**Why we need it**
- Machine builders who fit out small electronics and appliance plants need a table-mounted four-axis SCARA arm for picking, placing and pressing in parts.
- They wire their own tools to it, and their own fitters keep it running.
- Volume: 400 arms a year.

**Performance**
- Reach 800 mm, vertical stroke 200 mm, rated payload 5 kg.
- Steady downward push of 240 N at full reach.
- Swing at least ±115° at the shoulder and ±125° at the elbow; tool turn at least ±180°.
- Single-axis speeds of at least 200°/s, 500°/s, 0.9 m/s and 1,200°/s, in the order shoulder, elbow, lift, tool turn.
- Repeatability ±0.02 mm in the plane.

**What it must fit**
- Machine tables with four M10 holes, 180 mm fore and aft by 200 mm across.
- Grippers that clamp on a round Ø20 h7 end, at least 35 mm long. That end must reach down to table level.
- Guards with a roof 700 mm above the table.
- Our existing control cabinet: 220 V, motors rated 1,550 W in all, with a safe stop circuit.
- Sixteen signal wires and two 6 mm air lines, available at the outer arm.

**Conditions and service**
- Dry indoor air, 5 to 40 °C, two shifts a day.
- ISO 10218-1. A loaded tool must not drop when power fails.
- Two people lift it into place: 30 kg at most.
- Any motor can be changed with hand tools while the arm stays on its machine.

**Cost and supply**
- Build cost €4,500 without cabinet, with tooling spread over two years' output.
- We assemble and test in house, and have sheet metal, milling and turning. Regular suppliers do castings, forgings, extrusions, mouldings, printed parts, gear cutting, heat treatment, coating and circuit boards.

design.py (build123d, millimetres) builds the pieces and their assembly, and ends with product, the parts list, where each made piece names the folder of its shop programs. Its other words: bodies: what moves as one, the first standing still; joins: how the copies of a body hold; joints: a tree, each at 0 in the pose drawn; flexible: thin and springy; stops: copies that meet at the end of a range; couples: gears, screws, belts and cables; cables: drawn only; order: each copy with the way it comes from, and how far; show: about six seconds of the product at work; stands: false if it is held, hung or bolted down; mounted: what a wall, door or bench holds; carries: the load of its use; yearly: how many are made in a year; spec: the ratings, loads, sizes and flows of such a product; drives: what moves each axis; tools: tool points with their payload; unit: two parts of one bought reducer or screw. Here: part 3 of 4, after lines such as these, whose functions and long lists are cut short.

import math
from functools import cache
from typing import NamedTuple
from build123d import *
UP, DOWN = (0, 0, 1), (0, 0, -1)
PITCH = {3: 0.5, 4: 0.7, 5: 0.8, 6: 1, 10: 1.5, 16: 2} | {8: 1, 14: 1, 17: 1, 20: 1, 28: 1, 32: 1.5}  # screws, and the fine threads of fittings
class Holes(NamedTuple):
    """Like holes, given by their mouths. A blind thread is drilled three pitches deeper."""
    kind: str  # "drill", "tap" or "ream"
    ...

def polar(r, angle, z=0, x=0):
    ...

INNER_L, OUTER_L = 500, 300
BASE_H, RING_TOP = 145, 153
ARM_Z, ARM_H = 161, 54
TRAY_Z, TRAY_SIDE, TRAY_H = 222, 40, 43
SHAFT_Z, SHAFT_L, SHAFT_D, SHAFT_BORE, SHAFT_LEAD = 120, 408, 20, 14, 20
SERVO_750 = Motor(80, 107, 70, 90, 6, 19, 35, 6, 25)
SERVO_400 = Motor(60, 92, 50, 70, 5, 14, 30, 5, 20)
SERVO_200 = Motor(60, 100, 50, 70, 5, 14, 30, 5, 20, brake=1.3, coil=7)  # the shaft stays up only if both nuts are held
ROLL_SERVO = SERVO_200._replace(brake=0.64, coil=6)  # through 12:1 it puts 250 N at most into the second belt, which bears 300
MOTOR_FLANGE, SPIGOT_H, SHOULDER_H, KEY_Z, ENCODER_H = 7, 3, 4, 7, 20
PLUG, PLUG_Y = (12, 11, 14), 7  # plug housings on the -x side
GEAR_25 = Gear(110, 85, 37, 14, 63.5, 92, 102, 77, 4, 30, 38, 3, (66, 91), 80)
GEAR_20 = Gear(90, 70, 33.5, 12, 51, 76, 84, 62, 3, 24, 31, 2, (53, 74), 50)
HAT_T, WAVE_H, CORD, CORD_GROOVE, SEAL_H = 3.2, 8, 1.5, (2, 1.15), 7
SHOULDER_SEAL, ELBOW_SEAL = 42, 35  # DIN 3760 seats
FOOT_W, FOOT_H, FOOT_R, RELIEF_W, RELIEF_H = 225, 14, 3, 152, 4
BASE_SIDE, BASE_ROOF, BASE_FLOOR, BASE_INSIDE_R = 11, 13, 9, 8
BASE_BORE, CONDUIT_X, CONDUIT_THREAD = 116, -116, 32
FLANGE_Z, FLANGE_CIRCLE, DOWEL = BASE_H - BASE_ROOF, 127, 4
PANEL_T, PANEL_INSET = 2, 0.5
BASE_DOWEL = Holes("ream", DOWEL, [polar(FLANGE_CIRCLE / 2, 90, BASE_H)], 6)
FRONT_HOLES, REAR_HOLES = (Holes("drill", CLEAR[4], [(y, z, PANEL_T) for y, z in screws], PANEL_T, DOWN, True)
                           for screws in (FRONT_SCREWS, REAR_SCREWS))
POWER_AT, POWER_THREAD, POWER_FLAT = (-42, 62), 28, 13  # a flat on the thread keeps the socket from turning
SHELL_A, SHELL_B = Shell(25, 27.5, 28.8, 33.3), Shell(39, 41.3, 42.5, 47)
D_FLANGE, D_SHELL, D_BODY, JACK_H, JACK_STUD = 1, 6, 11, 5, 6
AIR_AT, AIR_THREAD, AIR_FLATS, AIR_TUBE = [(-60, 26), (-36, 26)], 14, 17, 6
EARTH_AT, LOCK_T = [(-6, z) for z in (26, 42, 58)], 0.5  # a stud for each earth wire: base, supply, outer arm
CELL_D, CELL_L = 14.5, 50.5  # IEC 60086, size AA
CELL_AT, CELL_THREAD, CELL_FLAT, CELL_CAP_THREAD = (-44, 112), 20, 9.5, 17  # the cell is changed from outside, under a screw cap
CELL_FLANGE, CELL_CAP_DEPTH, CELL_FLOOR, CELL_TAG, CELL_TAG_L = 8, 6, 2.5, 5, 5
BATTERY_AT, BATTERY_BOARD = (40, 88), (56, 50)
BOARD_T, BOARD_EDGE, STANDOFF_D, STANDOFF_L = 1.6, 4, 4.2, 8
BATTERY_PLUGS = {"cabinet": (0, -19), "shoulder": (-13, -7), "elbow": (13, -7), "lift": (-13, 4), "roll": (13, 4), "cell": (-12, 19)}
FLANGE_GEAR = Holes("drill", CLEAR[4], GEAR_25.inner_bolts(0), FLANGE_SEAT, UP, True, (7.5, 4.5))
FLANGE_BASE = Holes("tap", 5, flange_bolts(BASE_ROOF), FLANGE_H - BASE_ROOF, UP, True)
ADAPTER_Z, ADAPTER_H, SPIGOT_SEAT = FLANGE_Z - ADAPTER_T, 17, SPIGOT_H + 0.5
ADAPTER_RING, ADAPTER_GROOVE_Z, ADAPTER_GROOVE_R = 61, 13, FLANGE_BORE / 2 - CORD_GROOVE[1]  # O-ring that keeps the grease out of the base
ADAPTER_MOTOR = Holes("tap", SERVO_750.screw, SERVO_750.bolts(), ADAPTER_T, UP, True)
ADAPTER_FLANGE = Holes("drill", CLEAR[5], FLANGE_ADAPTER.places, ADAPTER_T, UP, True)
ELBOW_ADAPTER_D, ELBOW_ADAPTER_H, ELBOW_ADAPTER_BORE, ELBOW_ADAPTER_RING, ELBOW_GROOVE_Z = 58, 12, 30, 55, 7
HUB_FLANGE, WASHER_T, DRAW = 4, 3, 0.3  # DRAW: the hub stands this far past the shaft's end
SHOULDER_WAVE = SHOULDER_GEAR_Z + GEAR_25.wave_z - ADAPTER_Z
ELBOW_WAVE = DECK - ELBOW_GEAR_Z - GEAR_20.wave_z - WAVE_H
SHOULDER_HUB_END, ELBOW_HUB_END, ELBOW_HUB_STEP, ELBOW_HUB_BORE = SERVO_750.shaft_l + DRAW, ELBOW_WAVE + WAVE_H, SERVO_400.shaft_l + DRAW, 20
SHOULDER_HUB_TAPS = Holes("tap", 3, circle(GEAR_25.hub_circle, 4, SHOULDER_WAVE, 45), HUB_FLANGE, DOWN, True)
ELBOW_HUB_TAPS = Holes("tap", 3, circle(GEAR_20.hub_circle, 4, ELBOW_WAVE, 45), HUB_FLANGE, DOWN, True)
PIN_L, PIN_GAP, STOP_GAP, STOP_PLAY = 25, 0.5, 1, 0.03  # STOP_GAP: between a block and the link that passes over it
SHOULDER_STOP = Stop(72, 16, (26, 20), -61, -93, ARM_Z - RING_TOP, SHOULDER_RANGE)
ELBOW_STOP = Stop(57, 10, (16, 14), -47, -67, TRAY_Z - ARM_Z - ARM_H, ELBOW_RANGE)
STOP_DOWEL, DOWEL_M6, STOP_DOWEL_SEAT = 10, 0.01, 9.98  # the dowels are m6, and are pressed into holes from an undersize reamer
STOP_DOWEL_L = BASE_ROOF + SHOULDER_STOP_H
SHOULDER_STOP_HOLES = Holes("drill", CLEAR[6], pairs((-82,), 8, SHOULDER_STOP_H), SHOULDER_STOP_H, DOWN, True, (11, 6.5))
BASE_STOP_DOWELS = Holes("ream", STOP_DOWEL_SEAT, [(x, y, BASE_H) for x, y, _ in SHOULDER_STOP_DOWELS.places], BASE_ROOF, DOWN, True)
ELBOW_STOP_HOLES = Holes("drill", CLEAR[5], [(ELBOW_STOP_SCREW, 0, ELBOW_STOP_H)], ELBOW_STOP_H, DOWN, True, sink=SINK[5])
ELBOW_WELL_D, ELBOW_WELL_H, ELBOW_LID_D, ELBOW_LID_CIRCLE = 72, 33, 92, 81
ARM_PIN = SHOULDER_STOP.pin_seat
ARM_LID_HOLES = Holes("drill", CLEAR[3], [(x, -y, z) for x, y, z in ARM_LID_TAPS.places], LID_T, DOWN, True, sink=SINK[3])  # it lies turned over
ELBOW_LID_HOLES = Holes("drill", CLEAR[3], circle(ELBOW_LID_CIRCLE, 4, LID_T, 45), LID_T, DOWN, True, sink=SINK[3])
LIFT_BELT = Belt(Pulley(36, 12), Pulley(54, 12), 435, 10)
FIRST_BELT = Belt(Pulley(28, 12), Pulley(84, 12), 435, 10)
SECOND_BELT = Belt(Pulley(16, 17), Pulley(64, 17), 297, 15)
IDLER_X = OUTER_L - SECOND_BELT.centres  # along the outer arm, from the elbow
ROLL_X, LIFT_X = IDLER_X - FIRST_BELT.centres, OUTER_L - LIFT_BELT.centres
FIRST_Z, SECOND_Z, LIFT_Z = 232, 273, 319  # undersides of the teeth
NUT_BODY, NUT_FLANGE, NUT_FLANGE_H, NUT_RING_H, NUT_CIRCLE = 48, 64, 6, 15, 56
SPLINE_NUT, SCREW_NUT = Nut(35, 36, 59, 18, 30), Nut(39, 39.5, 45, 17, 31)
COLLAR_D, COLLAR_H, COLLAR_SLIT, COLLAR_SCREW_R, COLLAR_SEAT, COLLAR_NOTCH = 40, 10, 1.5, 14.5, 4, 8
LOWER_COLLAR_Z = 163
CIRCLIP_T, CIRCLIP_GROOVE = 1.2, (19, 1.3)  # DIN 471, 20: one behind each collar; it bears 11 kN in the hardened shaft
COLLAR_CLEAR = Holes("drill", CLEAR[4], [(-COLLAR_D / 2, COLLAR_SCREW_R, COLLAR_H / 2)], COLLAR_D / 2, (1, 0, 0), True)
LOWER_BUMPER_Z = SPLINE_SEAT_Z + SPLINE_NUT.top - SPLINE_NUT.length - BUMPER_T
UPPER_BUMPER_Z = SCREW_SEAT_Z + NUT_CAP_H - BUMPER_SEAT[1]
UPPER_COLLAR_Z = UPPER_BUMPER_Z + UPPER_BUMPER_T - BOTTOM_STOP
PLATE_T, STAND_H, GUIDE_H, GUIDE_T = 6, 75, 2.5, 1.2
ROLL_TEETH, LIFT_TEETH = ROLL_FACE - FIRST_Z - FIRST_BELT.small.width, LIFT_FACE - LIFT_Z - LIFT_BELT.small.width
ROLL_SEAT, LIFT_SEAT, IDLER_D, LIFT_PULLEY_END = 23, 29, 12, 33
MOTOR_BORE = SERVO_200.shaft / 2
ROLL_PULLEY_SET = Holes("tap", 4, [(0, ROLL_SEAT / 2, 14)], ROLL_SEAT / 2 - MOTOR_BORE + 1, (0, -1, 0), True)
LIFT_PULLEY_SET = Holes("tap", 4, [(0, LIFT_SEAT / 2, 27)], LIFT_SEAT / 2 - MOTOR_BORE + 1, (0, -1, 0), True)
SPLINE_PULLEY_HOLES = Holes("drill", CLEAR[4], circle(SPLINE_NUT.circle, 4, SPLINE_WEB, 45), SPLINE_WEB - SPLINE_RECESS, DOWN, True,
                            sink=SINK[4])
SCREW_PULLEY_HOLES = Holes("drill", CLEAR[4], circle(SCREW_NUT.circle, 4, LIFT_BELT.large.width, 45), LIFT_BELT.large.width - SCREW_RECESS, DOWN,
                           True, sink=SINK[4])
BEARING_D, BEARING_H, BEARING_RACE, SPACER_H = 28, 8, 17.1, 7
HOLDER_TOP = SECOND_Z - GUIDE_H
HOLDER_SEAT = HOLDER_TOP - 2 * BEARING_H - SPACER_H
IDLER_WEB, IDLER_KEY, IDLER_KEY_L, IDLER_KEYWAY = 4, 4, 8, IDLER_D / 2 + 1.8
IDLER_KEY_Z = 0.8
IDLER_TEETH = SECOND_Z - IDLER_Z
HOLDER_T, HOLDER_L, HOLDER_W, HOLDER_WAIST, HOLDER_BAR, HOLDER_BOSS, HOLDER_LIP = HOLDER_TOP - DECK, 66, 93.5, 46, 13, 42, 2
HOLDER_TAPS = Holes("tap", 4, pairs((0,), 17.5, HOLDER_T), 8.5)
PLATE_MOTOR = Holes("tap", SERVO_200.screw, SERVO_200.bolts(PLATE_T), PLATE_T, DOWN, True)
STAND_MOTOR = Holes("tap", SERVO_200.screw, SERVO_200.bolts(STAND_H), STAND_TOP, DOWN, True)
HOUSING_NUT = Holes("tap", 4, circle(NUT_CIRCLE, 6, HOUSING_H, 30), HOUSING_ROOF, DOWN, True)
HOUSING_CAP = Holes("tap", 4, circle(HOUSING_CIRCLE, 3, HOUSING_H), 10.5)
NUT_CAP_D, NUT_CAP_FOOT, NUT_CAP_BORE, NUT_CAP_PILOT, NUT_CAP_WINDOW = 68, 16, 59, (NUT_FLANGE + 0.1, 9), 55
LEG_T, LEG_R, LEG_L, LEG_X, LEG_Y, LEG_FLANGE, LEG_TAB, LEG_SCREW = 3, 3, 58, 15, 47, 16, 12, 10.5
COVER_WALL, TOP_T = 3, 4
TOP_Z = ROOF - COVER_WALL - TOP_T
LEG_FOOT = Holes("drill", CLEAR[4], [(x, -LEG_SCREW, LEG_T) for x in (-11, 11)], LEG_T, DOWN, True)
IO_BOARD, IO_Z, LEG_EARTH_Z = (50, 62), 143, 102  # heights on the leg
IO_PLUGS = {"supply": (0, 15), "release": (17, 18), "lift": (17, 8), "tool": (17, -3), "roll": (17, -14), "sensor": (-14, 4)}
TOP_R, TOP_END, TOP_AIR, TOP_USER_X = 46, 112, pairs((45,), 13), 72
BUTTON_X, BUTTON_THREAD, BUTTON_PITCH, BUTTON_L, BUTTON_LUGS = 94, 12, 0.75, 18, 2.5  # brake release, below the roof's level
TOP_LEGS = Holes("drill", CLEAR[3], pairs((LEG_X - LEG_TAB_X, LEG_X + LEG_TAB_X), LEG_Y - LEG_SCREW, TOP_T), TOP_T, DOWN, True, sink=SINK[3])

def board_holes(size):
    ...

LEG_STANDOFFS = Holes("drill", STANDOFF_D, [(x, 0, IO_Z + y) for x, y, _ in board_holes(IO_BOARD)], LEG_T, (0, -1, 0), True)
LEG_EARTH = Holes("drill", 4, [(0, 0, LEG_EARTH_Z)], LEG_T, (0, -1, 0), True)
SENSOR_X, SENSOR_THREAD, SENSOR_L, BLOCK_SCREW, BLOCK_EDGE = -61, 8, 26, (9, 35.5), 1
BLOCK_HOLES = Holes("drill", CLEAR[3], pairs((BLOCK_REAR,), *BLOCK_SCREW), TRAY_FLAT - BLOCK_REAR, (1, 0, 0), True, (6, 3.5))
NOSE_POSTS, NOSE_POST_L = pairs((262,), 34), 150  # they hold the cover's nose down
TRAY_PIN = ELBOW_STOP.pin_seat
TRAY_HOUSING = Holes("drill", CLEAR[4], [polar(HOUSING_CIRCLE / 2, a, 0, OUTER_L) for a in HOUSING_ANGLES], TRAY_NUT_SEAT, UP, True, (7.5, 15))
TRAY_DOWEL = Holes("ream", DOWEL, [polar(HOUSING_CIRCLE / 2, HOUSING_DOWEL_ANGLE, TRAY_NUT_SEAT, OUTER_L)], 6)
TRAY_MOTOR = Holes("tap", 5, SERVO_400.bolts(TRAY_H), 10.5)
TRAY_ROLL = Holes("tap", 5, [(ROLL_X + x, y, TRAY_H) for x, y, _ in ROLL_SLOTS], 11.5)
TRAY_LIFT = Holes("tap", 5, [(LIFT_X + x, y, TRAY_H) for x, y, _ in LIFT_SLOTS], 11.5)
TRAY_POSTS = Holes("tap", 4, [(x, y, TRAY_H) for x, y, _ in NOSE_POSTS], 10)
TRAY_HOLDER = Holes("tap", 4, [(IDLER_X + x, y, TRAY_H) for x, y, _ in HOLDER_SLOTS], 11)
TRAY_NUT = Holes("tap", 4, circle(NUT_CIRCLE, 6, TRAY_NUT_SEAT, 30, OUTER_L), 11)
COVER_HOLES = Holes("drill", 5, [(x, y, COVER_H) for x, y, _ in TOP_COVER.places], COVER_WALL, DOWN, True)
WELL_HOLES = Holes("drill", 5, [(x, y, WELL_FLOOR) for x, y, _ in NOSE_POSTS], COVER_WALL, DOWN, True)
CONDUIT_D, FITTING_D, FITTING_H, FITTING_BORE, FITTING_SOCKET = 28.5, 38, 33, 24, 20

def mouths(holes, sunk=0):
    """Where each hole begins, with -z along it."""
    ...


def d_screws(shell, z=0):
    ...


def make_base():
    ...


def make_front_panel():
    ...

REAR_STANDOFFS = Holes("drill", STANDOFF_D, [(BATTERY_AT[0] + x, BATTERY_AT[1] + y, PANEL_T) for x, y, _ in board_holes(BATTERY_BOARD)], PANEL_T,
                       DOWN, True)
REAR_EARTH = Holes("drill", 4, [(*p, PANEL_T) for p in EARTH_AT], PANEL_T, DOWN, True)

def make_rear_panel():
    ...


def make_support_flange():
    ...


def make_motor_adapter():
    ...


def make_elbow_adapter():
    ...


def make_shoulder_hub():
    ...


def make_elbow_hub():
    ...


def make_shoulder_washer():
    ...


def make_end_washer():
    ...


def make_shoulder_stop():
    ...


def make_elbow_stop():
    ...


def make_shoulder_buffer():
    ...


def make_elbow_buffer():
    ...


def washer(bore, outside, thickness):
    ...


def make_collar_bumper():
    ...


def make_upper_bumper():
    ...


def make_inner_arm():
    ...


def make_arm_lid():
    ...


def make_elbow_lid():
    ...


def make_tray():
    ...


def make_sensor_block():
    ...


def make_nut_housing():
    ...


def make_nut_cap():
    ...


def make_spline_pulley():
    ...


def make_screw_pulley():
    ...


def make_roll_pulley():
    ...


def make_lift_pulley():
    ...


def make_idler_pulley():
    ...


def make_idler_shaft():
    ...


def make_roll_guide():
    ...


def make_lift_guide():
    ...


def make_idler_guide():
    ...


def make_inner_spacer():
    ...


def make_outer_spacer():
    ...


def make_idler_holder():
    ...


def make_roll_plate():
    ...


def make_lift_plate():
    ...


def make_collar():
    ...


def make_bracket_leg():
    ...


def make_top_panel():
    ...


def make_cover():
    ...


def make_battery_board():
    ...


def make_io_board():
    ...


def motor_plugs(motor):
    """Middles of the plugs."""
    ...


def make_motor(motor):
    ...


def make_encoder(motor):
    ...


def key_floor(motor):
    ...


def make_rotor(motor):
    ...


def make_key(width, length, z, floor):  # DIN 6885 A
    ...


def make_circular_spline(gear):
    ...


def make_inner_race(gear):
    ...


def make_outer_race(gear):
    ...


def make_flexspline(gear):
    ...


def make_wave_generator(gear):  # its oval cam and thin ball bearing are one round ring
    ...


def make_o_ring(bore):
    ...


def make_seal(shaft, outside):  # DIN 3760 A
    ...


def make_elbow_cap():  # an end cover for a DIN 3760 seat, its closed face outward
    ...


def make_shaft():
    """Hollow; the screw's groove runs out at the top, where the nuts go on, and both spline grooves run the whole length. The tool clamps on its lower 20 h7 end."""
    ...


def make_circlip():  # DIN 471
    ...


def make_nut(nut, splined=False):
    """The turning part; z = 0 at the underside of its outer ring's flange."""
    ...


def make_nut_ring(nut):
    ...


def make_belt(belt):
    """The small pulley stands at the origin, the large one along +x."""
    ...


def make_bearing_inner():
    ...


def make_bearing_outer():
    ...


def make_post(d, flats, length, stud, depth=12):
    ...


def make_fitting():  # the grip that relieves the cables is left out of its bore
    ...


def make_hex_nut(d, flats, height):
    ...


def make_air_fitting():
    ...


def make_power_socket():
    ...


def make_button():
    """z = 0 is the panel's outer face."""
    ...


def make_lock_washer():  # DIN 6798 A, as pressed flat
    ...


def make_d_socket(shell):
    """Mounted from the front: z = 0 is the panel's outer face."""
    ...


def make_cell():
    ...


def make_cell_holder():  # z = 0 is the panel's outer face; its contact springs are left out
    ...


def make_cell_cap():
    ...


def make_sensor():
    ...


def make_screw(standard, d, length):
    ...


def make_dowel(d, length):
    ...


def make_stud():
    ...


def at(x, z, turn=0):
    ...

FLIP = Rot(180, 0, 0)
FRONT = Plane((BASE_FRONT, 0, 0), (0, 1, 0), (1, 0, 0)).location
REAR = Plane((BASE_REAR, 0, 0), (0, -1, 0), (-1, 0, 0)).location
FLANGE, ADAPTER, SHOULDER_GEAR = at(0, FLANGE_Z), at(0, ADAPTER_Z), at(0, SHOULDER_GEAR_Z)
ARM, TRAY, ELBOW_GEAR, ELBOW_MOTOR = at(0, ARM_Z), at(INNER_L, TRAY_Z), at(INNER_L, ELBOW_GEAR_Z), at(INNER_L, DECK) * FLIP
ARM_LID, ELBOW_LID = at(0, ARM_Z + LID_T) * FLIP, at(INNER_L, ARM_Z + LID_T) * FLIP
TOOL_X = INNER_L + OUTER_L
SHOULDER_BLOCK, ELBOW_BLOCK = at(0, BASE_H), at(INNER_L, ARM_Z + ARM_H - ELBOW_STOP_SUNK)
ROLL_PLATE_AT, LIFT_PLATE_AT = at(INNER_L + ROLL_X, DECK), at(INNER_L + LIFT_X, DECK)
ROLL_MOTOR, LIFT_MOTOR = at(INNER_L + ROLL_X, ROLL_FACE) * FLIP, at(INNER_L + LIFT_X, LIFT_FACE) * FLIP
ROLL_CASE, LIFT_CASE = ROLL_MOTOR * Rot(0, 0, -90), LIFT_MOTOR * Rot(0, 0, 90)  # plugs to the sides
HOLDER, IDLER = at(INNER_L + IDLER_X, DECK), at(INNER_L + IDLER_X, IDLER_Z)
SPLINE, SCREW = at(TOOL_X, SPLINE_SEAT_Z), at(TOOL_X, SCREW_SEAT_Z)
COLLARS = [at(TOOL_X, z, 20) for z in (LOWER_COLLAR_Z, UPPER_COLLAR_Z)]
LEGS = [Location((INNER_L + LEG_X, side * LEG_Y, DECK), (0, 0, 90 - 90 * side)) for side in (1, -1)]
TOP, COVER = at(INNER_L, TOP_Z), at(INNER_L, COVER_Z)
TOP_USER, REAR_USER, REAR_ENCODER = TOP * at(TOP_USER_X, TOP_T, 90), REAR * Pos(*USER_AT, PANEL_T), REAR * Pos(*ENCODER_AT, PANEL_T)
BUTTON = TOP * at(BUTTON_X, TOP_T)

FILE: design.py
JACKS = [place * Pos(p) for place, shell in ((REAR_ENCODER, SHELL_B), (REAR_USER, SHELL_A), (TOP_USER, SHELL_A)) for p in d_screws(shell)]
AIR_FITTINGS = [REAR * Pos(*p, PANEL_T) for p in AIR_AT] + [TOP * Pos(x, y, TOP_T) for x, y, _ in TOP_AIR]
AIR_NUTS = [REAR * Pos(*p) * FLIP for p in AIR_AT] + [TOP * Pos(p) * FLIP for p in TOP_AIR]
BATTERY = REAR * Pos(*BATTERY_AT, PANEL_T - STANDOFF_L) * Rot(0, 180, 0)
IO = LEGS[0] * Plane((0, -STANDOFF_L, IO_Z), (1, 0, 0), (0, -1, 0)).location
CELL = REAR * Pos(*CELL_AT, PANEL_T)
STANDOFFS = [p * FLIP for p in [REAR * m for m in mouths(REAR_STANDOFFS)] + [LEGS[0] * m for m in mouths(LEG_STANDOFFS)]]
STUDS = [REAR * m * FLIP for m in mouths(REAR_EARTH)] + [LEGS[0] * mouths(LEG_EARTH)[0] * FLIP]
EARTH_PADS = [stud * Pos(0, 0, sheet) for stud, sheet in zip(STUDS, [PANEL_T] * len(EARTH_AT) + [LEG_T])]
BEARINGS = [at(INNER_L + IDLER_X, z) for z in (HOLDER_SEAT, HOLDER_TOP - BEARING_H)]


def guides(place, z, pulley):
    return [place * Pos(0, 0, z) * FLIP, place * Pos(0, 0, z + pulley.width)]


def seats(place, holes, sunk=None):
    return [place * m for m in mouths(holes, (holes.bore[1] if holes.bore else 0) if sunk is None else sunk)]


def heads(place, points, way=DOWN):
    return seats(place, Holes("drill", 0, points, 0, way))


class Screws(NamedTuple):
    standard: str
    d: int
    length: int
    body: str
    places: list


# All screws of gears, hubs, pulleys, motors and stops are set with threadlocker
SCREWS = {
    "Front panel screw": Screws("ISO7045", 4, 8, "base", seats(FRONT, FRONT_HOLES)),
    "Rear panel screw": Screws("ISO7045", 4, 8, "base", seats(REAR, REAR_HOLES)),
    "Earth screw": Screws("ISO4762", 4, 8, "base", heads(at(CONDUIT_X, RELIEF_H + BASE_FLOOR), [(0, 0, LOCK_T)])),
    "Battery board screw": Screws("ISO7045", 3, 6, "base", heads(BATTERY * Pos(0, 0, BOARD_T), board_holes(BATTERY_BOARD))),
    "Support flange screw": Screws("ISO4762", 5, 20, "base", seats(FLANGE, FLANGE_BASE, -BASE_ROOF)),
    "Shoulder spline screw": Screws("ISO4762", 4, 30, "base", seats(FLANGE, FLANGE_GEAR)),
    "Adapter screw": Screws("ISO4762", 5, 20, "base", seats(ADAPTER, ADAPTER_FLANGE)),
    "Shoulder motor screw": Screws("ISO4762", 6, 16, "base", seats(ADAPTER, ADAPTER_MOTOR, -MOTOR_FLANGE)),
    "Shoulder stop screw": Screws("ISO4762", 6, 20, "base", seats(SHOULDER_BLOCK, SHOULDER_STOP_HOLES)),
    "Shoulder wave screw": Screws("ISO4762", 3, 12, "shoulder rotor", seats(ADAPTER, SHOULDER_HUB_TAPS, -WAVE_H)),
    "Shoulder end screw": Screws("ISO4762", 5, 12, "shoulder rotor", [ADAPTER * Pos(0, 0, SHOULDER_HUB_END + WASHER_T)]),
    "Shoulder ring screw": Screws("ISO4762", 4, 30, "inner arm", heads(SHOULDER_GEAR, GEAR_25.outer_bolts(GEAR_25.ring_z), UP)),
    "Shoulder stop pin": Screws("ISO4762", SHOULDER_STOP.screw, PIN_L, "inner arm", seats(ARM, ARM_PIN)),
    "Arm lid screw": Screws("ISO10642", 3, 8, "inner arm", seats(ARM_LID, ARM_LID_HOLES)),
    "Elbow lid screw": Screws("ISO10642", 3, 8, "inner arm", seats(ELBOW_LID, ELBOW_LID_HOLES)),
    "Elbow spline screw": Screws("ISO4762", 3, 30, "inner arm", heads(ARM, GEAR_20.inner_bolts(ELBOW_WELL_H, INNER_L), UP)),
    "Elbow stop screw": Screws("ISO10642", 5, 25, "inner arm", seats(ELBOW_BLOCK, ELBOW_STOP_HOLES)),
    "Elbow wave screw": Screws("ISO4762", 3, 12, "elbow rotor", seats(ELBOW_MOTOR, ELBOW_HUB_TAPS, -WAVE_H)),
    "Elbow end screw": Screws("ISO4762", 5, 12, "elbow rotor", [ELBOW_MOTOR * Pos(0, 0, ELBOW_HUB_STEP + WASHER_T)]),
    "Elbow ring screw": Screws("ISO4762", 3, 30, "outer arm", heads(ELBOW_GEAR, GEAR_20.outer_bolts(GEAR_20.ring_z), UP)),
    "Elbow stop pin": Screws("ISO4762", ELBOW_STOP.screw, PIN_L, "outer arm", seats(TRAY, TRAY_PIN)),
    "Elbow motor screw": Screws("ISO4762", 5, 16, "outer arm", seats(TRAY, TRAY_MOTOR, -MOTOR_FLANGE)),
    "Sensor block screw": Screws("ISO4762", 3, 20, "outer arm", seats(TRAY, BLOCK_HOLES)),

    "Spline ring screw": Screws("ISO4762", 4, 16, "outer arm", seats(TRAY, TRAY_NUT, -NUT_FLANGE_H)),
    "Housing screw": Screws("ISO4762", 4, 30, "outer arm", seats(TRAY, TRAY_HOUSING)),
    "Screw ring screw": Screws("ISO7380", 4, 16, "outer arm", seats(SPLINE, HOUSING_NUT, -NUT_FLANGE_H)),
    "Nut cap screw": Screws("ISO4762", 4, 25, "outer arm", seats(SPLINE, HOUSING_CAP, -NUT_CAP_FOOT)),
    "Holder screw": Screws("ISO4762", 4, 16, "outer arm", seats(TRAY, TRAY_HOLDER, -HOLDER_T - 0.8)),
    "Bearing screw": Screws("ISO7380", 4, 8, "outer arm", seats(HOLDER, HOLDER_TAPS, -0.8)),
    "Roll motor screw": Screws("ISO4762", 5, 12, "outer arm", seats(ROLL_PLATE_AT, PLATE_MOTOR, -MOTOR_FLANGE)),
    "Roll plate screw": Screws("ISO4762", 5, 16, "outer arm", seats(TRAY, TRAY_ROLL, -PLATE_T - 1)),
    "Lift motor screw": Screws("ISO4762", 5, 14, "outer arm", seats(LIFT_PLATE_AT, STAND_MOTOR, -MOTOR_FLANGE)),
    "Lift plate screw": Screws("ISO4762", 5, 16, "outer arm", seats(TRAY, TRAY_LIFT, -PLATE_T - 1)),
    "Leg screw": Screws("ISO4762", 4, 10, "outer arm", [s for leg in LEGS for s in seats(leg, LEG_FOOT, -LOCK_T)]),
    # a long key reaches these through the other leg's spare holes
    "IO board screw": Screws("ISO4762", 3, 6, "outer arm", heads(IO * Pos(0, 0, BOARD_T), board_holes(IO_BOARD))),
    "Top panel screw": Screws("ISO10642", 3, 8, "outer arm", seats(TOP, TOP_LEGS)),
    "Cover screw": Screws("ISO7380", 4, 8, "outer arm", seats(COVER, COVER_HOLES) + seats(COVER, WELL_HOLES)),
    "Spline pulley screw": Screws("ISO10642", 4, 10, "spline nut", seats(at(TOOL_X, SECOND_Z), SPLINE_PULLEY_HOLES)),
    "Screw pulley screw": Screws("ISO10642", 4, 10, "screw nut", seats(at(TOOL_X, LIFT_Z), SCREW_PULLEY_HOLES)),
    "Idler end screw": Screws("ISO7380", 5, 10, "idler", [IDLER * Pos(0, 0, -DRAW - WASHER_T) * FLIP]),
    "Roll set screw": Screws("ISO4026", 4, 5, "roll rotor", seats(ROLL_MOTOR, ROLL_PULLEY_SET, ROLL_SEAT / 2 - MOTOR_BORE - 5)),
    "Lift set screw": Screws("ISO4026", 4, 8, "lift rotor", seats(LIFT_MOTOR, LIFT_PULLEY_SET, LIFT_SEAT / 2 - MOTOR_BORE - 8)),
    "Collar screw": Screws("ISO4762", 4, 12, "shaft", [s for collar in COLLARS for s in seats(collar, COLLAR_CLEAR, COLLAR_D / 2 - COLLAR_SEAT)]),
}


def screws(name):
    kind = SCREWS[name]
    return [place * make_screw(*kind[:3]) for place in kind.places]


def under_heads(name, thickness):
    return [place * Pos(0, 0, -thickness) for place in SCREWS[name].places]


if __name__ == "__main__":
    shoulder_buffer, elbow_buffer = make_shoulder_buffer(), make_elbow_buffer()
    end_washer, collar, leg = make_end_washer(), make_collar(), make_bracket_leg()
    roll_guide, lift_guide, idler_guide = make_roll_guide(), make_lift_guide(), make_idler_guide()
    fitting, air_fitting, air_nut = make_fitting(), make_air_fitting(), make_hex_nut(AIR_THREAD, AIR_FLATS, 4)
    key, dowel = make_key(SERVO_400.key, SERVO_400.key_l, KEY_Z, key_floor(SERVO_400)), make_dowel(DOWEL, 10)
    stop_dowel, nose_post, circlip = make_dowel(STOP_DOWEL + DOWEL_M6, STOP_DOWEL_L), make_post(4, 7, NOSE_POST_L, 8), make_circlip()
    bearing_inner, bearing_outer = make_bearing_inner(), make_bearing_outer()
    washer_4, washer_5, standoff = washer(4.3, 9, 0.8), washer(5.3, 10, 1), washer(3, STANDOFF_D, STANDOFF_L)
    stud, earth_nut, lock_washer = make_stud(), make_hex_nut(4, 7, 3.2), make_lock_washer()
    jack, jack_nut = make_post(3, 5, JACK_H, JACK_STUD, JACK_H - 1), make_hex_nut(3, 5.5, 2.4)
    cord_z = CORD_GROOVE[1] / 2
    assembly = Compound(children=[
        Location() * make_base(),  # Base-1
        FRONT * make_front_panel(),  # Front panel-1
        REAR * make_rear_panel(),  # Rear panel-1
        REAR * Pos(*POWER_AT, PANEL_T) * make_power_socket(),  # Power socket-1
        REAR * Pos(*POWER_AT) * FLIP * make_hex_nut(POWER_THREAD, 32, 4),  # Power socket nut-1
        REAR_ENCODER * make_d_socket(SHELL_B),  # Encoder socket-1
        REAR_USER * make_d_socket(SHELL_A),  # Rear user socket-1
        CELL * make_cell_holder(),  # Cell holder-1
        REAR * Pos(*CELL_AT) * FLIP * make_hex_nut(CELL_THREAD, 24, 3),  # Cell holder nut-1
        CELL * Pos(0, 0, CELL_FLANGE - CELL_L) * make_cell(),  # Backup cell-1
        CELL * Pos(0, 0, CELL_FLANGE) * make_cell_cap(),  # Cell cap-1
        BATTERY * make_battery_board(),  # Battery board-1
        at(CONDUIT_X, BASE_H) * fitting,  # Conduit fitting-1
        FLANGE * make_support_flange(),  # Support flange-1
        Pos(BASE_DOWEL.places[0]) * Pos(0, 0, -BASE_DOWEL.depth) * dowel,  # Dowel-1
        SHOULDER_BLOCK * make_shoulder_stop(),  # Shoulder stop-1
        *[at(0, RING_TOP) * end * shoulder_buffer for end in SHOULDER_STOP.ends],  # Shoulder buffer
        *[Pos(x, y, FLANGE_Z) * stop_dowel for x, y, _ in BASE_STOP_DOWELS.places],  # Stop dowel
        ADAPTER * make_motor_adapter(),  # Motor adapter-1
        ADAPTER * Pos(0, 0, ADAPTER_H - SEAL_H) * make_seal(GEAR_25.hub, SHOULDER_SEAL),  # Shoulder seal-1
        ADAPTER * Pos(0, 0, ADAPTER_GROOVE_Z + CORD_GROOVE[0] / 2) * make_o_ring(ADAPTER_RING),  # Adapter O-ring-1
        ADAPTER * make_motor(SERVO_750),  # Shoulder motor-1
        ADAPTER * make_encoder(SERVO_750),  # Shoulder encoder-1
        ADAPTER * make_rotor(SERVO_750),  # Shoulder rotor-1
        ADAPTER * make_key(SERVO_750.key, SERVO_750.key_l, KEY_Z, key_floor(SERVO_750)),  # Shoulder key-1
        ADAPTER * make_shoulder_hub(),  # Shoulder hub-1
        ADAPTER * Pos(0, 0, SHOULDER_HUB_END) * make_shoulder_washer(),  # Shoulder washer-1
        ADAPTER * Pos(0, 0, SHOULDER_WAVE) * make_wave_generator(GEAR_25),  # Shoulder wave generator-1
        SHOULDER_GEAR * make_circular_spline(GEAR_25),  # Shoulder circular spline-1
        SHOULDER_GEAR * make_inner_race(GEAR_25),  # Shoulder inner race-1
        SHOULDER_GEAR * make_outer_race(GEAR_25),  # Shoulder outer race-1
        SHOULDER_GEAR * make_flexspline(GEAR_25),  # Shoulder flexspline-1
        SHOULDER_GEAR * Pos(0, 0, cord_z) * make_o_ring(GEAR_25.o_rings[0]),  # Shoulder spline O-ring-1
        SHOULDER_GEAR * Pos(0, 0, GEAR_25.length - cord_z) * make_o_ring(GEAR_25.o_rings[1]),  # Shoulder hat O-ring-1
        ARM * make_inner_arm(),  # Inner arm-1
        ARM_LID * make_arm_lid(),  # Arm lid-1
        ELBOW_LID * make_elbow_lid(),  # Elbow lid-1
        ARM * Pos(INNER_L, 0, ELBOW_WELL_H) * make_elbow_cap(),  # Elbow cap-1
        ELBOW_BLOCK * make_elbow_stop(),  # Elbow stop-1
        *[at(INNER_L, ARM_Z + ARM_H) * end * elbow_buffer for end in ELBOW_STOP.ends],  # Elbow buffer
        ELBOW_GEAR * make_circular_spline(GEAR_20),  # Elbow circular spline-1
        ELBOW_GEAR * make_inner_race(GEAR_20),  # Elbow inner race-1
        ELBOW_GEAR * make_outer_race(GEAR_20),  # Elbow outer race-1
        ELBOW_GEAR * make_flexspline(GEAR_20),  # Elbow flexspline-1
        ELBOW_GEAR * Pos(0, 0, cord_z) * make_o_ring(GEAR_20.o_rings[0]),  # Elbow spline O-ring-1
        ELBOW_GEAR * Pos(0, 0, GEAR_20.length - cord_z) * make_o_ring(GEAR_20.o_rings[1]),  # Elbow hat O-ring-1
        ELBOW_MOTOR * make_motor(SERVO_400),  # Elbow motor-1
        ELBOW_MOTOR * make_encoder(SERVO_400),  # Elbow encoder-1
        ELBOW_MOTOR * make_rotor(SERVO_400),  # Elbow rotor-1
        *[place * key for place in (ELBOW_MOTOR, ROLL_MOTOR, LIFT_MOTOR)],  # Motor key
        ELBOW_MOTOR * make_elbow_adapter(),  # Elbow adapter-1
        ELBOW_MOTOR * Pos(0, 0, ELBOW_GROOVE_Z + CORD_GROOVE[0] / 2) * make_o_ring(ELBOW_ADAPTER_RING),  # Elbow adapter O-ring-1
        ELBOW_MOTOR * Pos(0, 0, SPIGOT_SEAT) * make_seal(GEAR_20.hub, ELBOW_SEAL),  # Elbow seal-1
        ELBOW_MOTOR * make_elbow_hub(),  # Elbow hub-1
        ELBOW_MOTOR * Pos(0, 0, ELBOW_HUB_STEP) * end_washer,  # End washer-1
        ELBOW_MOTOR * Pos(0, 0, ELBOW_WAVE) * make_wave_generator(GEAR_20),  # Elbow wave generator-1
        TRAY * make_tray(),  # Tray-1
        TRAY * make_sensor_block(),  # Sensor block-1
        TRAY * Pos(SENSOR_X, 0) * make_sensor(),  # Zero sensor-1
        SPLINE * make_nut_ring(SPLINE_NUT),  # Spline nut ring-1
        SPLINE * make_nut(SPLINE_NUT, True),  # Spline nut-1
        at(TOOL_X, SECOND_Z) * make_spline_pulley(),  # Spline pulley-1
        SPLINE * make_nut_housing(),  # Nut housing-1
        TRAY * Pos(TRAY_DOWEL.places[0]) * Pos(0, 0, -TRAY_DOWEL.depth) * dowel,  # Dowel-2
        SCREW * make_nut_ring(SCREW_NUT),  # Screw nut ring-1
        SCREW * make_nut(SCREW_NUT),  # Screw nut-1
        at(TOOL_X, LIFT_Z) * make_screw_pulley(),  # Screw pulley-1
        at(TOOL_X, SHAFT_Z) * make_shaft(),  # Shaft-1
        *[place * collar for place in COLLARS],  # Collar
        *[at(TOOL_X, z) * circlip for z in (LOWER_COLLAR_Z - CIRCLIP_T, UPPER_COLLAR_Z + COLLAR_H)],  # Circlip
        at(TOOL_X, LOWER_BUMPER_Z) * make_collar_bumper(),  # Collar bumper-1
        SCREW * make_nut_cap(),  # Nut cap-1
        at(TOOL_X, UPPER_BUMPER_Z) * make_upper_bumper(),  # Upper bumper-1
        HOLDER * make_idler_holder(),  # Idler holder-1
        *[place * bearing_outer for place in BEARINGS],  # Idler bearing outer
        *[place * bearing_inner for place in BEARINGS],  # Idler bearing inner
        BEARINGS[0] * Pos(0, 0, BEARING_H) * make_outer_spacer(),  # Outer spacer-1
        BEARINGS[0] * Pos(0, 0, BEARING_H) * make_inner_spacer(),  # Inner spacer-1
        IDLER * make_idler_shaft(),  # Idler shaft-1
        *[place * idler_guide for place in guides(IDLER, IDLER_TEETH, SECOND_BELT.small)],  # Idler guide
        IDLER * make_key(IDLER_KEY, IDLER_KEY_L, IDLER_KEY_Z, IDLER_KEYWAY - 0.2 - IDLER_KEY),  # Idler key-1
        at(INNER_L + IDLER_X, FIRST_Z) * make_idler_pulley(),  # Idler pulley-1
        IDLER * Pos(0, 0, -DRAW) * FLIP * end_washer,  # End washer-2
        ROLL_PLATE_AT * make_roll_plate(),  # Roll plate-1
        ROLL_CASE * make_motor(ROLL_SERVO),  # Roll motor-1
        ROLL_CASE * make_encoder(ROLL_SERVO),  # Roll encoder-1
        ROLL_MOTOR * make_rotor(ROLL_SERVO),  # Roll rotor-1
        ROLL_MOTOR * make_roll_pulley(),  # Roll pulley-1
        *[place * roll_guide for place in guides(ROLL_MOTOR, ROLL_TEETH, FIRST_BELT.small)],  # Roll guide
        at(INNER_L + ROLL_X, FIRST_Z + 1) * make_belt(FIRST_BELT),  # First roll belt-1
        at(INNER_L + IDLER_X, SECOND_Z + 1) * make_belt(SECOND_BELT),  # Second roll belt-1
        LIFT_PLATE_AT * make_lift_plate(),  # Lift plate-1
        LIFT_CASE * make_motor(SERVO_200),  # Lift motor-1
        LIFT_CASE * make_encoder(SERVO_200),  # Lift encoder-1
        LIFT_MOTOR * make_rotor(SERVO_200),  # Lift rotor-1
        LIFT_MOTOR * make_lift_pulley(),  # Lift pulley-1
        *[place * lift_guide for place in guides(LIFT_MOTOR, LIFT_TEETH, LIFT_BELT.small)],  # Lift guide
        at(INNER_L + LIFT_X, LIFT_Z + 1) * make_belt(LIFT_BELT),  # Lift belt-1
        *[place * nose_post for place in seats(TRAY, TRAY_POSTS)],  # Cover post
        *[place * leg for place in LEGS],  # Bracket leg
        IO * make_io_board(),  # IO board-1
        TOP * make_top_panel(),  # Top panel-1
        TOP * Pos(0, 0, TOP_T) * fitting,  # Conduit fitting-2
        TOP * FLIP * make_hex_nut(CONDUIT_THREAD, 36, 5),  # Conduit locknut-1
        TOP_USER * make_d_socket(SHELL_A),  # Top user socket-1
        BUTTON * make_button(),  # Brake release button-1
        TOP * Pos(BUTTON_X, 0) * FLIP * make_hex_nut(BUTTON_THREAD, 14, 2.5),  # Button nut-1
        COVER * make_cover(),  # Cover-1
        *[place * air_fitting for place in AIR_FITTINGS],  # Air fitting
        *[place * air_nut for place in AIR_NUTS],  # Air fitting nut
        *[place * Pos(0, 0, D_FLANGE) * jack for place in JACKS],  # Jack screw
        *[place * Pos(0, 0, -PANEL_T) * FLIP * jack_nut for place in JACKS[:4]],  # Jack nut
        *[place * standoff for place in STANDOFFS],  # Board standoff
        *[place * stud for place in STUDS],  # Earth stud
        *[place * Pos(0, 0, LOCK_T) * earth_nut for place in EARTH_PADS],  # Earth nut
        *[place * lock_washer for place in EARTH_PADS + under_heads("Earth screw", LOCK_T) + under_heads("Leg screw", LOCK_T)],  # Lock washer
        *[place * washer_4 for place in under_heads("Holder screw", 0.8) + under_heads("Bearing screw", 0.8)],  # Washer M4
        *[place * washer_5 for place in under_heads("Roll plate screw", 1) + under_heads("Lift plate screw", 1)],  # Washer M5
        *screws("Front panel screw"),  # Front panel screw
        *screws("Rear panel screw"),  # Rear panel screw
        *screws("Earth screw"),  # Earth screw
        *screws("Battery board screw"),  # Battery board screw
        *screws("Support flange screw"),  # Support flange screw
        *screws("Shoulder spline screw"),  # Shoulder spline screw
        *screws("Adapter screw"),  # Adapter screw
        *screws("Shoulder motor screw"),  # Shoulder motor screw
        *screws("Shoulder stop screw"),  # Shoulder stop screw
        *screws("Shoulder wave screw"),  # Shoulder wave screw
        *screws("Shoulder end screw"),  # Shoulder end screw
        *screws("Shoulder ring screw"),  # Shoulder ring screw
        *screws("Shoulder stop pin"),  # Shoulder stop pin
        *screws("Arm lid screw"),  # Arm lid screw
        *screws("Elbow lid screw"),  # Elbow lid screw
        *screws("Elbow spline screw"),  # Elbow spline screw
        *screws("Elbow stop screw"),  # Elbow stop screw
        *screws("Elbow wave screw"),  # Elbow wave screw
        *screws("Elbow end screw"),  # Elbow end screw
        *screws("Elbow ring screw"),  # Elbow ring screw
        *screws("Elbow stop pin"),  # Elbow stop pin
        *screws("Elbow motor screw"),  # Elbow motor screw
        *screws("Sensor block screw"),  # Sensor block screw
        *screws("Spline ring screw"),  # Spline ring screw
        *screws("Housing screw"),  # Housing screw
        *screws("Screw ring screw"),  # Screw ring screw
        *screws("Nut cap screw"),  # Nut cap screw
        *screws("Holder screw"),  # Holder screw
        *screws("Bearing screw"),  # Bearing screw
        *screws("Roll motor screw"),  # Roll motor screw
        *screws("Roll plate screw"),  # Roll plate screw
        *screws("Lift motor screw"),  # Lift motor screw
        *screws("Lift plate screw"),  # Lift plate screw
        *screws("Leg screw"),  # Leg screw
        *screws("IO board screw"),  # IO board screw
        *screws("Top panel screw"),  # Top panel screw
        *screws("Cover screw"),  # Cover screw
        *screws("Spline pulley screw"),  # Spline pulley screw
        *screws("Screw pulley screw"),  # Screw pulley screw
        *screws("Idler end screw"),  # Idler end screw
        *screws("Roll set screw"),  # Roll set screw
        *screws("Lift set screw"),  # Lift set screw
        *screws("Collar screw"),  # Collar screw
    ])


# ---- Harness
# Rails, all from the cabinet, whose two-channel stop circuit cuts the four drives and the brake line:
#   shoulder, 3 x 220 V, 4.8 A (15 A peak): 23 A pins of the power socket -> shoulder motor, 4 x 0.75 mm2
#   elbow, 3 x 220 V, 2.8 A (9 A peak); lift and roll, 1.5 A (5 A peak) each: 13 A pins -> conduit -> motor, 4 x 0.5 mm2
#   the power socket carries only these and the earth; all low voltage comes through the encoder socket
#   encoders, 5 V, 0.4 A, and RS-485: encoder socket -> battery board -> each encoder; 3.6 V backup: cell -> battery board
#   24 V, 1.1 A, brake output 0.55 A, zero input: encoder socket -> conduit -> IO board -> both brakes, zero sensor and top user socket
#   brake release: 24 V, which the stop circuit leaves on -> button on the top panel -> both brakes, for as long as it is held
#   user lines, 16 x 0.2 mm2, and two 6 mm air tubes: rear panel -> conduit -> top panel
#   earth, 1.5 mm2, one wire to a terminal, each under a serrated washer: power socket -> middle rear stud; lower stud -> screw in the base;
#     upper stud -> conduit -> stud on the bracket. Pads on panel and base, and the tray under the bracket's feet, are left bare of anodising
#   fuses and current limits of all rails are in the cabinet; the tool's 24 V has a fuse of its own, the cell a diode and a resistor
FORE, AFT, FAR, NEAR = (1, 0, 0), (-1, 0, 0), (0, 1, 0), (0, -1, 0)
ARCH = [("base", CONDUIT_X, BASE_H + FITTING_H, 90), ("base", -108, 272, 82), ("inner arm", -42, 443, 55), ("inner arm", 195, 601, 17),
        ("inner arm", 392, 593, -24), ("outer arm", INNER_L, TOP_Z + TOP_T + FITTING_H, -90)]  # body, x, z, slope
LANE_R, PLUG_H, PLUG_PITCH = 8, 9.5, 2.5
POWER_D, SIGNAL_D, USER_D, SUPPLY_D, WIRE_D, THIN_D = 5, 4, 7, 3.5, 2.5, 1.5
# Each lead from the rear panel to the base or the conduit lies in a service loop, so that the panel is wired and opened behind the base
LOOPS = {  # points, each with its direction
    "shoulder power": [((-74, 32, 124), (-0.3, -1, 0.6)), ((-98, -15, 104), (-0.1, -0.3, -1))],
    "elbow power": [((-48, 34, 50), (0.9, -0.6, 1)), ((-69, 8, 94), (-1, -0.3, 0.4))],
    "roll power": [((-76, 32, 37), (0.7, -1, -0.2)), ((-102, -19, 87), (-0.7, 0.1, 1))],
    "lift power": [((-59, 40, 54), (1, 0.4, 0.6)), ((-50, 50, 75), (-0.2, 0.3, 0.9))],
    "shoulder encoder": [((-94, -71, 32), (-0.7, 0.3, -1)), ((-115, 7, 41), (1, 0.6, -0.2))],
    "elbow encoder": [((-66, -37, 78), (1, 0.9, -0.5)), ((-66, -2, 68), (-0.9, 1, -0.1))],
    "roll encoder": [((-66, -18, 92), (0.5, 1, -0.2)), ((-83, 19, 86), (-1, 0.3, 0.2))],
    "lift encoder": [((-58, -39, 77), (0.3, 1, -0.1)), ((-80, 6, 92), (-1, 0.6, 0.7))],
    "user": [((-69, -24, 22), (1, 0.9, 0.7)), ((-88, 30, 73), (-1, 0, 0.7))],
    "air 1": [((-69, 69, 37), (0.9, -0.4, 1)), ((-94, -3, 83), (-0.7, 0, 0.1))],
    "air 2": [((-60, 15, 25), (0.9, -1, 0.7)), ((-71, -15, 74), (-1, 0.2, 1))],
    "supply": [((-66, -11, 41), (0.9, 1, 0.9)), ((-66, 20, 93), (-1, -0.1, 0.9))],
    "base earth": [((-73, 22, 33), (1, -0.4, -0.2)), ((-67, -20, 17), (-1, -0.4, -0.2))],
    "arm earth": [((-67, 28, 58), (0.6, -1, 0)), ((-101, -12, 86), (-0.6, -0.5, 1))],
}


def way(body, point, direction):
    return [body, [round(v, 2) for v in point], [round(v, 3) for v in Vector(direction).normalized()]]


def on(body, place, point, direction=UP):
    """A point and a direction that are given in a piece's own coordinates."""
    start = (place * Pos(point)).position
    return way(body, start, (place * Pos(Vector(point) + Vector(direction))).position - start)


def into(end):
    return [end[0], end[1], [-v for v in end[2]]]


def arch(lane=None, fittings=True):
    """Through the conduit, on a lane that is given by its angle at the upper fitting."""
    a, b, _ = (0, 0, 0) if lane is None else polar(LANE_R, lane)
    points = [("base", CONDUIT_X, FLANGE_Z - 2, 90), *ARCH, ("outer arm", INNER_L, TOP_Z - 11, -90)] if fittings else ARCH
    slopes = [(math.cos(math.radians(p[3])), math.sin(math.radians(p[3]))) for p in points]
    return [way(body, (x - a * s, b, z + a * c), (c, 0, s)) for (body, x, z, _), (c, s) in zip(points, slopes)]


def cable(d, finish, *points):
    return {"d": d, "finish": finish, "through": list(points)}


def in_base(*point_and_direction):
    return way("base", *point_and_direction)


def loop(name):
    return [in_base(*point) for point in LOOPS[name]]


def in_cover(point, direction):
    return way("outer arm", (INNER_L + point[0], *point[1:]), direction)


def power_pin(y, z):
    return on("base", REAR, (POWER_AT[0] - y, POWER_AT[1] + z, -16), DOWN)


def battery_plug(name, side=0):
    """The middle of a plug or, of a two-pole one, its first (-1) or second (1) pin."""
    return on("base", BATTERY * Pos(side * PLUG_PITCH / 2, 0), (*BATTERY_PLUGS[name], PLUG_H))


def io_plug(name, side=0):
    return on("outer arm", IO * Pos(side * PLUG_PITCH / 2, 0), (*IO_PLUGS[name], PLUG_H))


def motor_plug(body, place, motor, which, side):
    """Where a cable enters one of a motor's plugs, from the given side."""
    point = Vector(motor_plugs(motor)[which]) + Vector(*[way * size / 2 for way, size in zip(side, PLUG)])
    return into(on(body, place, tuple(point), side))


def earth_stud(k, direction):
    stud = (EARTH_PADS[k] * Pos(0, 0, 5)).position
    return way("base" if k < len(EARTH_AT) else "outer arm", stud + Vector(direction).normalized() * 2, direction)


def cell_tag(side):
    return on("base", CELL, (0, side * CELL_TAG, CELL_FLANGE - CELL_L - CELL_FLOOR - CELL_TAG_L), DOWN)


ORANGE, GREEN, GREY, BLUE, EARTH = "orange rubber", "green rubber", "grey rubber", "blue plastic", "yellow rubber"
CABLES = [
    cable(CONDUIT_D, "black plastic", *arch(fittings=False)),  # its corrugation is left smooth
    cable(POWER_D + 1, ORANGE, power_pin(5, -6), *loop("shoulder power"), motor_plug("base", ADAPTER, SERVO_750, "power", AFT)),
    cable(SIGNAL_D, GREEN, battery_plug("shoulder"), *loop("shoulder encoder"), motor_plug("base", ADAPTER, SERVO_750, "encoder", AFT)),
    cable(POWER_D, ORANGE, power_pin(-7, -3), *loop("elbow power"), *arch(191), in_cover((-22, -4, 385), (-0.8, -0.2, -1)),
          motor_plug("outer arm", ELBOW_MOTOR, SERVO_400, "power", DOWN)),
    cable(POWER_D, ORANGE, power_pin(-1, 0), *loop("roll power"), *arch(297), in_cover((42, -19, 402), (1, -0.3, 0.3)),
          motor_plug("outer arm", ROLL_CASE, ROLL_SERVO, "power", DOWN)),
    cable(POWER_D, ORANGE, power_pin(0, 7), *loop("lift power"), *arch(63), in_cover((75, 20, 415), (1, -0.4, 0)),
          motor_plug("outer arm", LIFT_CASE, SERVO_200, "power", FAR)),
    cable(SIGNAL_D, GREEN, battery_plug("elbow"), *loop("elbow encoder"), *arch(156),
          motor_plug("outer arm", ELBOW_MOTOR, SERVO_400, "encoder", DOWN)),
    cable(SIGNAL_D, GREEN, battery_plug("roll"), *loop("roll encoder"), *arch(260), in_cover((54, -28, 388), (1, -0.3, 0.1)),
          motor_plug("outer arm", ROLL_CASE, ROLL_SERVO, "encoder", DOWN)),
    cable(SIGNAL_D, GREEN, battery_plug("lift"), *loop("lift encoder"), *arch(97), in_cover((89, 23, 409), (1, 0.5, 0.3)),
          motor_plug("outer arm", LIFT_CASE, SERVO_200, "encoder", FAR)),
    cable(SIGNAL_D, GREY, on("base", REAR_ENCODER, (0, 0, -D_BODY), DOWN), in_base((-120, -38, 44), FORE), in_base((-107.5, -39, 56.5), UP),
          in_base((-120, -40, 69), AFT), into(battery_plug("cabinet"))),
    cable(THIN_D, "red rubber", cell_tag(1), in_base((-76, 24, 101), (-0.7, -1, -0.7)), in_base((-132, 0, 125), (-0.1, -1, 0.4)),
          in_base((-102, -41, 119), (-0.2, -1, -0.9)), into(battery_plug("cell", -1))),
    cable(THIN_D, "black rubber", cell_tag(-1), in_base((-70, 26, 113), (0, -1, 0.4)), in_base((-134, 0, 125), (0, -1, 0)),
          in_base((-101, -34, 117), (0, -1, -0.5)), into(battery_plug("cell", 1))),
    cable(USER_D, GREY, on("base", REAR_USER, (0, 0, -D_BODY), DOWN), *loop("user"), *arch(),
          in_cover((TOP_USER_X / 2, 0, 405), FORE),
          into(on("outer arm", TOP_USER, (0, 0, -D_BODY), DOWN))),
    *[cable(AIR_TUBE, BLUE, on("base", AIR_FITTINGS[k], (0, 0, -14), DOWN), *loop(f"air {k + 1}"), *arch(lane),
            in_cover((26, side * 8, 423.5), (1, side * 0.25, 0)),
            into(on("outer arm", AIR_FITTINGS[top], (0, 0, -14), DOWN))) for k, lane, side, top in ((0, 22, 1, 3), (1, -22, -1, 2))],
    cable(SUPPLY_D, GREY, on("base", REAR_ENCODER, (-12, 0, -D_BODY), DOWN), *loop("supply"), *arch(126),
          into(io_plug("supply"))),
    cable(WIRE_D, EARTH, power_pin(-3, -9), in_base((-110, 29, 50), (0.2, -1, -0.3)), into(earth_stud(1, (1, 0.6, 0.2)))),
    cable(WIRE_D, EARTH, earth_stud(0, (1, -1, 0)), *loop("base earth"), in_base((CONDUIT_X + 3.5, 0, RELIEF_H + BASE_FLOOR + 2.2), (-1, 0, -0.15))),
    cable(WIRE_D, EARTH, earth_stud(2, (1, 0, 1)), *loop("arm earth"), *arch(221), in_cover((2, 13, 411), (-0.1, 1, -0.7)),
          into(earth_stud(3, AFT))),
    cable(SUPPLY_D, "black rubber", io_plug("lift"), in_cover((84, 15, 376), (1, 0.5, 0.7)),
          motor_plug("outer arm", LIFT_CASE, SERVO_200, "brake", FAR)),
    cable(SUPPLY_D, "black rubber", io_plug("roll"), in_cover((38, -6, 382), (0.3, -1, -0.6)),
          motor_plug("outer arm", ROLL_CASE, ROLL_SERVO, "brake", NEAR)),
    *[cable(THIN_D, "red rubber", io_plug("release", side), in_cover((62, 11 + 1.5 * side, 419), FORE),
            into(on("outer arm", BUTTON, (0, side * BUTTON_LUGS, -BUTTON_L), DOWN))) for side in (-1, 1)],
    cable(WIRE_D, GREY, io_plug("tool"), in_cover((56, 16, 425), (0.5, 0, 1)), into(on("outer arm", TOP_USER, (9, 0, -D_BODY), DOWN))),
    cable(WIRE_D, "black rubber", io_plug("sensor"), in_cover((-22, 19, 392), (-1, 0, -1)), in_cover((-38, 20, 340), DOWN),
          in_cover((-39, 5, 281), (0, -0.3, -1)),
          in_cover((-52, 0, 267.2), AFT), in_cover((SENSOR_X, 0, 258), DOWN), in_cover((SENSOR_X, 0, TRAY_Z + SENSOR_L), DOWN)),
]


# ---- The product
def each(name, first=1, last=None):
    return [f"{name}-{k}" for k in range(first, (last or len(SCREWS[name].places)) + 1)]

def one(*names):
    return [f"{name}-1" for name in names]


def put(copies, way=UP, travel=40):
    return {"put": [copies] if isinstance(copies, str) else copies, "from": list(way), "travel": travel}


def drive_in(name, first=1, last=None):
    """Screws go in along their own axis."""
    kind = SCREWS[name]
    return put(each(name, first, last), [round(v, 4) for v in Plane(kind.places[first - 1]).z_dir], kind.length + 2)


def made(name, material, finish):
    return {name: {"folder": name.lower().replace(" ", "_"), "material": material, "finish": finish}}


def thread(d, start, end, male=False, pitch=None):
    return {"male": male, "d": d, "pitch": pitch or PITCH[d], "from": list(start), "to": list(end)}


def tapped(d, places, depth):
    return [thread(d, p, (p[0], p[1], p[2] + depth)) for p in places]


def bought(name, what, material, finish, grams, threads=()):
    return {name: {"bought": what, "material": material, "finish": finish, "grams": grams, **({"threads": list(threads)} if threads else {})}}


def servo(axis, motor, watts, grams):
    what = f"{axis.lower()} AC servo motor 220 V {watts} W with 17-bit absolute encoder"
    if motor.brake:
        what += f" and spring-applied brake 24 V {motor.coil} W, {motor.brake} N m"
    return {**bought(f"{axis} motor", what, "aluminium", "black paint", grams[0]),
            **bought(f"{axis} encoder", what, "PBT-GF30", "dark red plastic", grams[1]),
            **bought(f"{axis} rotor", what, "steel", "steel", grams[2], tapped(5, [(0, 0, motor.shaft_l)], -11))}


def reducer(axis, gear, size, grams):
    what = f"strain wave gear size {size}, {gear.ratio}:1, hat type with crossed roller bearing"
    return {**bought(f"{axis} circular spline", what, "steel", "blackened steel", grams[0]),
            **bought(f"{axis} inner race", what, "steel", "steel", grams[1], tapped(gear.screw, gear.inner_bolts(gear.spline_h), 11)),
            **bought(f"{axis} outer race", what, "steel", "blackened steel", grams[2]),
            **bought(f"{axis} flexspline", what, "steel", "steel", grams[3]),
            **bought(f"{axis} wave generator", what, "steel", "steel", grams[4]),
            f"{axis} spline O-ring": {"bought": f"ORING {gear.o_rings[0]}x{CORD}"},
            f"{axis} hat O-ring": {"bought": f"ORING {gear.o_rings[1]}x{CORD}"}}


def gear_unit(axis):
    return one(*(f"{axis} {part}" for part in ("circular spline", "inner race", "outer race", "flexspline")))


def motor_unit(axis):
    return one(f"{axis} motor", f"{axis} encoder", f"{axis} rotor")


def spindle(name, on, x, z, **more):
    return {"name": name, "type": "hinge", "on": on, "moves": name, "at": [x, 0, z], "axis": list(UP), **more}


ALU, SHEET, STEEL, SATIN = "aluminium 6061-T6", "aluminium 5052-H32", "steel C45", "aluminium"
# The shaft and both nuts are one matched set and one order. The spline nut's balls are caged: it comes on a sleeve and is fitted before the shaft
BALL_SCREW = "ball screw spline 20 x 20 with rotary screw nut, ends machined to drawing"
BALL_SPLINE = "rotary spline nut, supplied with the ball screw spline on a fitting sleeve"
BEARING = "BEARING 6001"

BODIES = {
    "base": one("Base"),
    "shoulder rotor": one("Shoulder rotor", "Shoulder key", "Shoulder hub", "Shoulder washer", "Shoulder wave generator"),
    "inner arm": one("Inner arm", "Shoulder outer race", "Shoulder flexspline", "Shoulder hat O-ring", "Arm lid", "Elbow lid", "Elbow stop",
                     "Elbow cap", "Elbow circular spline", "Elbow inner race", "Elbow spline O-ring") + each("Elbow buffer", 1, 2),
    "outer arm": one("Tray", "Elbow outer race", "Elbow flexspline", "Elbow hat O-ring", "Elbow motor", "Elbow encoder", "Elbow adapter",
                     "Elbow adapter O-ring", "Elbow seal", "Sensor block", "Zero sensor", "Spline nut ring", "Nut housing", "Screw nut ring",
                     "Idler holder", "Outer spacer", "Roll plate", "Roll motor", "Roll encoder", "First roll belt", "Second roll belt",
                     "Lift plate", "Lift motor", "Lift encoder", "Lift belt", "IO board", "Top panel", "Conduit locknut", "Top user socket",
                     "Brake release button", "Button nut", "Cover", "Nut cap", "Upper bumper")
    + ["Dowel-2", "Conduit fitting-2", "Earth stud-4", "Earth nut-4", "Lock washer-4"] + each("Lock washer", 6, 9)
    + each("Idler bearing outer", 1, 2) + each("Cover post", 1, 2) + each("Jack screw", 5, 6) + each("Bracket leg", 1, 2)
    + each("Air fitting", 3, 4) + each("Air fitting nut", 3, 4) + each("Board standoff", 5, 8) + each("Washer M4", 1, 6) + each("Washer M5", 1, 8),
    "elbow rotor": one("Elbow rotor", "Motor key", "Elbow hub", "End washer", "Elbow wave generator"),
    "spline nut": one("Spline nut", "Spline pulley", "Collar bumper"),
    "shaft": one("Shaft") + each("Collar", 1, 2) + each("Circlip", 1, 2),
    "screw nut": one("Screw nut", "Screw pulley"),
    "idler": one("Idler shaft", "Idler key", "Idler pulley", "Inner spacer") + ["End washer-2"]
    + each("Idler bearing inner", 1, 2) + each("Idler guide", 1, 2),
    "roll rotor": one("Roll rotor", "Roll pulley") + ["Motor key-2"] + each("Roll guide", 1, 2),
    "lift rotor": one("Lift rotor", "Lift pulley") + ["Motor key-3"] + each("Lift guide", 1, 2),
}

# The belts are closed loops, not wound: the first roll belt lies slack in the tray before its pulleys come down into it,
# the other two are laid over their pulleys, and each is then tensioned by its sliding mount
# The harness and conduit go in before the panels close, threaded through the cover's window; they have no steps here
ORDER = [
    put("Base-1"), put("Dowel-1"), put(each("Stop dowel", 1, 2)), put("Lock washer-5", AFT), drive_in("Earth screw"),
    {"group": "shoulder input", "steps": [
        put(motor_unit("Shoulder")), put("Shoulder key-1", FORE, 15),
        {"group": "sealed adapter", "steps": [put("Motor adapter-1"), put("Shoulder seal-1"), {"put": ["Adapter O-ring-1"], "in_place": "opened"}]},
        put("@sealed adapter", UP, 45), drive_in("Shoulder motor screw"),
        put("Shoulder hub-1"), put("Shoulder washer-1"), drive_in("Shoulder end screw"), put("Shoulder wave generator-1"),
        drive_in("Shoulder wave screw")]},
    {"group": "shoulder", "steps": [
        put("Inner arm-1"),
        {"group": "shoulder gear", "steps": [put(gear_unit("Shoulder")), put("Shoulder hat O-ring-1"), put("Shoulder spline O-ring-1", DOWN)]},
        put("@shoulder gear", DOWN), drive_in("Shoulder ring screw"), drive_in("Shoulder stop pin"),
        put("Arm lid-1", DOWN), drive_in("Arm lid screw"),
        put("Elbow stop-1"), drive_in("Elbow stop screw"), put(each("Elbow buffer", 1, 2)),
        put("Support flange-1", DOWN), drive_in("Shoulder spline screw"), put("@shoulder input", DOWN, 50), drive_in("Adapter screw")]},
    put("@shoulder", UP, 150), drive_in("Support flange screw"), put("Conduit fitting-1"),
    put("Shoulder stop-1", UP, 80), drive_in("Shoulder stop screw"), put(each("Shoulder buffer", 1, 2), UP, 70),
    {"group": "outer arm", "steps": [
        put("Tray-1"), put("Dowel-2"),
        {"group": "elbow gear", "steps": [put(gear_unit("Elbow")), put("Elbow hat O-ring-1"), put("Elbow spline O-ring-1", DOWN)]},
        put("@elbow gear", DOWN), drive_in("Elbow ring screw"), drive_in("Elbow stop pin"),
        {"group": "elbow input", "steps": [
            put(motor_unit("Elbow")),
            {"group": "sealed elbow adapter", "steps": [put("Elbow adapter-1"), put("Elbow seal-1"),
                                                        {"put": ["Elbow adapter O-ring-1"], "in_place": "opened"}]},
            put("Motor key-1", FORE, 15), put("@sealed elbow adapter", DOWN), put("Elbow hub-1", DOWN), put("End washer-1", DOWN),
            drive_in("Elbow end screw")]},
        put("@elbow input", UP, 70), drive_in("Elbow motor screw"),
        put(one("Spline nut ring", "Spline nut"), UP, 60), drive_in("Spline ring screw"), put("Spline pulley-1"), drive_in("Spline pulley screw"),
        put("Collar bumper-1", DOWN),
        {"group": "idler", "steps": [
            put("Idler holder-1"), put(one("Idler bearing outer", "Idler bearing inner")), put(one("Outer spacer", "Inner spacer")),
            put(["Idler bearing outer-2", "Idler bearing inner-2"]), put(each("Washer M4", 5, 6)), drive_in("Bearing screw"),
            {"group": "pinion", "steps": [put("Idler shaft-1"), put("Idler guide-1", DOWN), put("Idler guide-2")]}, put("@pinion"),
            put("Idler key-1", FORE, 15), put("Idler pulley-1", DOWN), put("End washer-2", DOWN), drive_in("Idler end screw")]},
        {"group": "roll drive", "steps": [
            put(motor_unit("Roll")), put("Motor key-2", FORE, 15),
            {"group": "roll pulley", "steps": [put("Roll pulley-1"), put("Roll guide-1"), put("Roll guide-2", DOWN)]},
            put("@roll pulley", DOWN), drive_in("Roll set screw"), put("Roll plate-1", DOWN, 50), drive_in("Roll motor screw")]},
        put("@idler", UP, 70), put(each("Washer M4", 1, 4)), drive_in("Holder screw"),
        put("@roll drive", UP, 70), {"put": ["First roll belt-1"], "in_place": "wound"}, put(each("Washer M5", 1, 4)), drive_in("Roll plate screw"),
        {"put": ["Second roll belt-1"], "in_place": "wound"}, put("Nut housing-1", UP, 50), drive_in("Housing screw"),
        put(one("Shaft", "Screw nut", "Screw nut ring"), UP, 220), drive_in("Screw ring screw"),
        put("Screw pulley-1", UP, 215), drive_in("Screw pulley screw"),
        {"group": "lift drive", "steps": [
            put(motor_unit("Lift")), put("Motor key-3", FORE, 15),
            {"group": "lift pulley", "steps": [put("Lift pulley-1"), put("Lift guide-1"), put("Lift guide-2", DOWN)]},
            put("@lift pulley", DOWN), drive_in("Lift set screw"), put("Lift plate-1", DOWN, 50), drive_in("Lift motor screw")]},
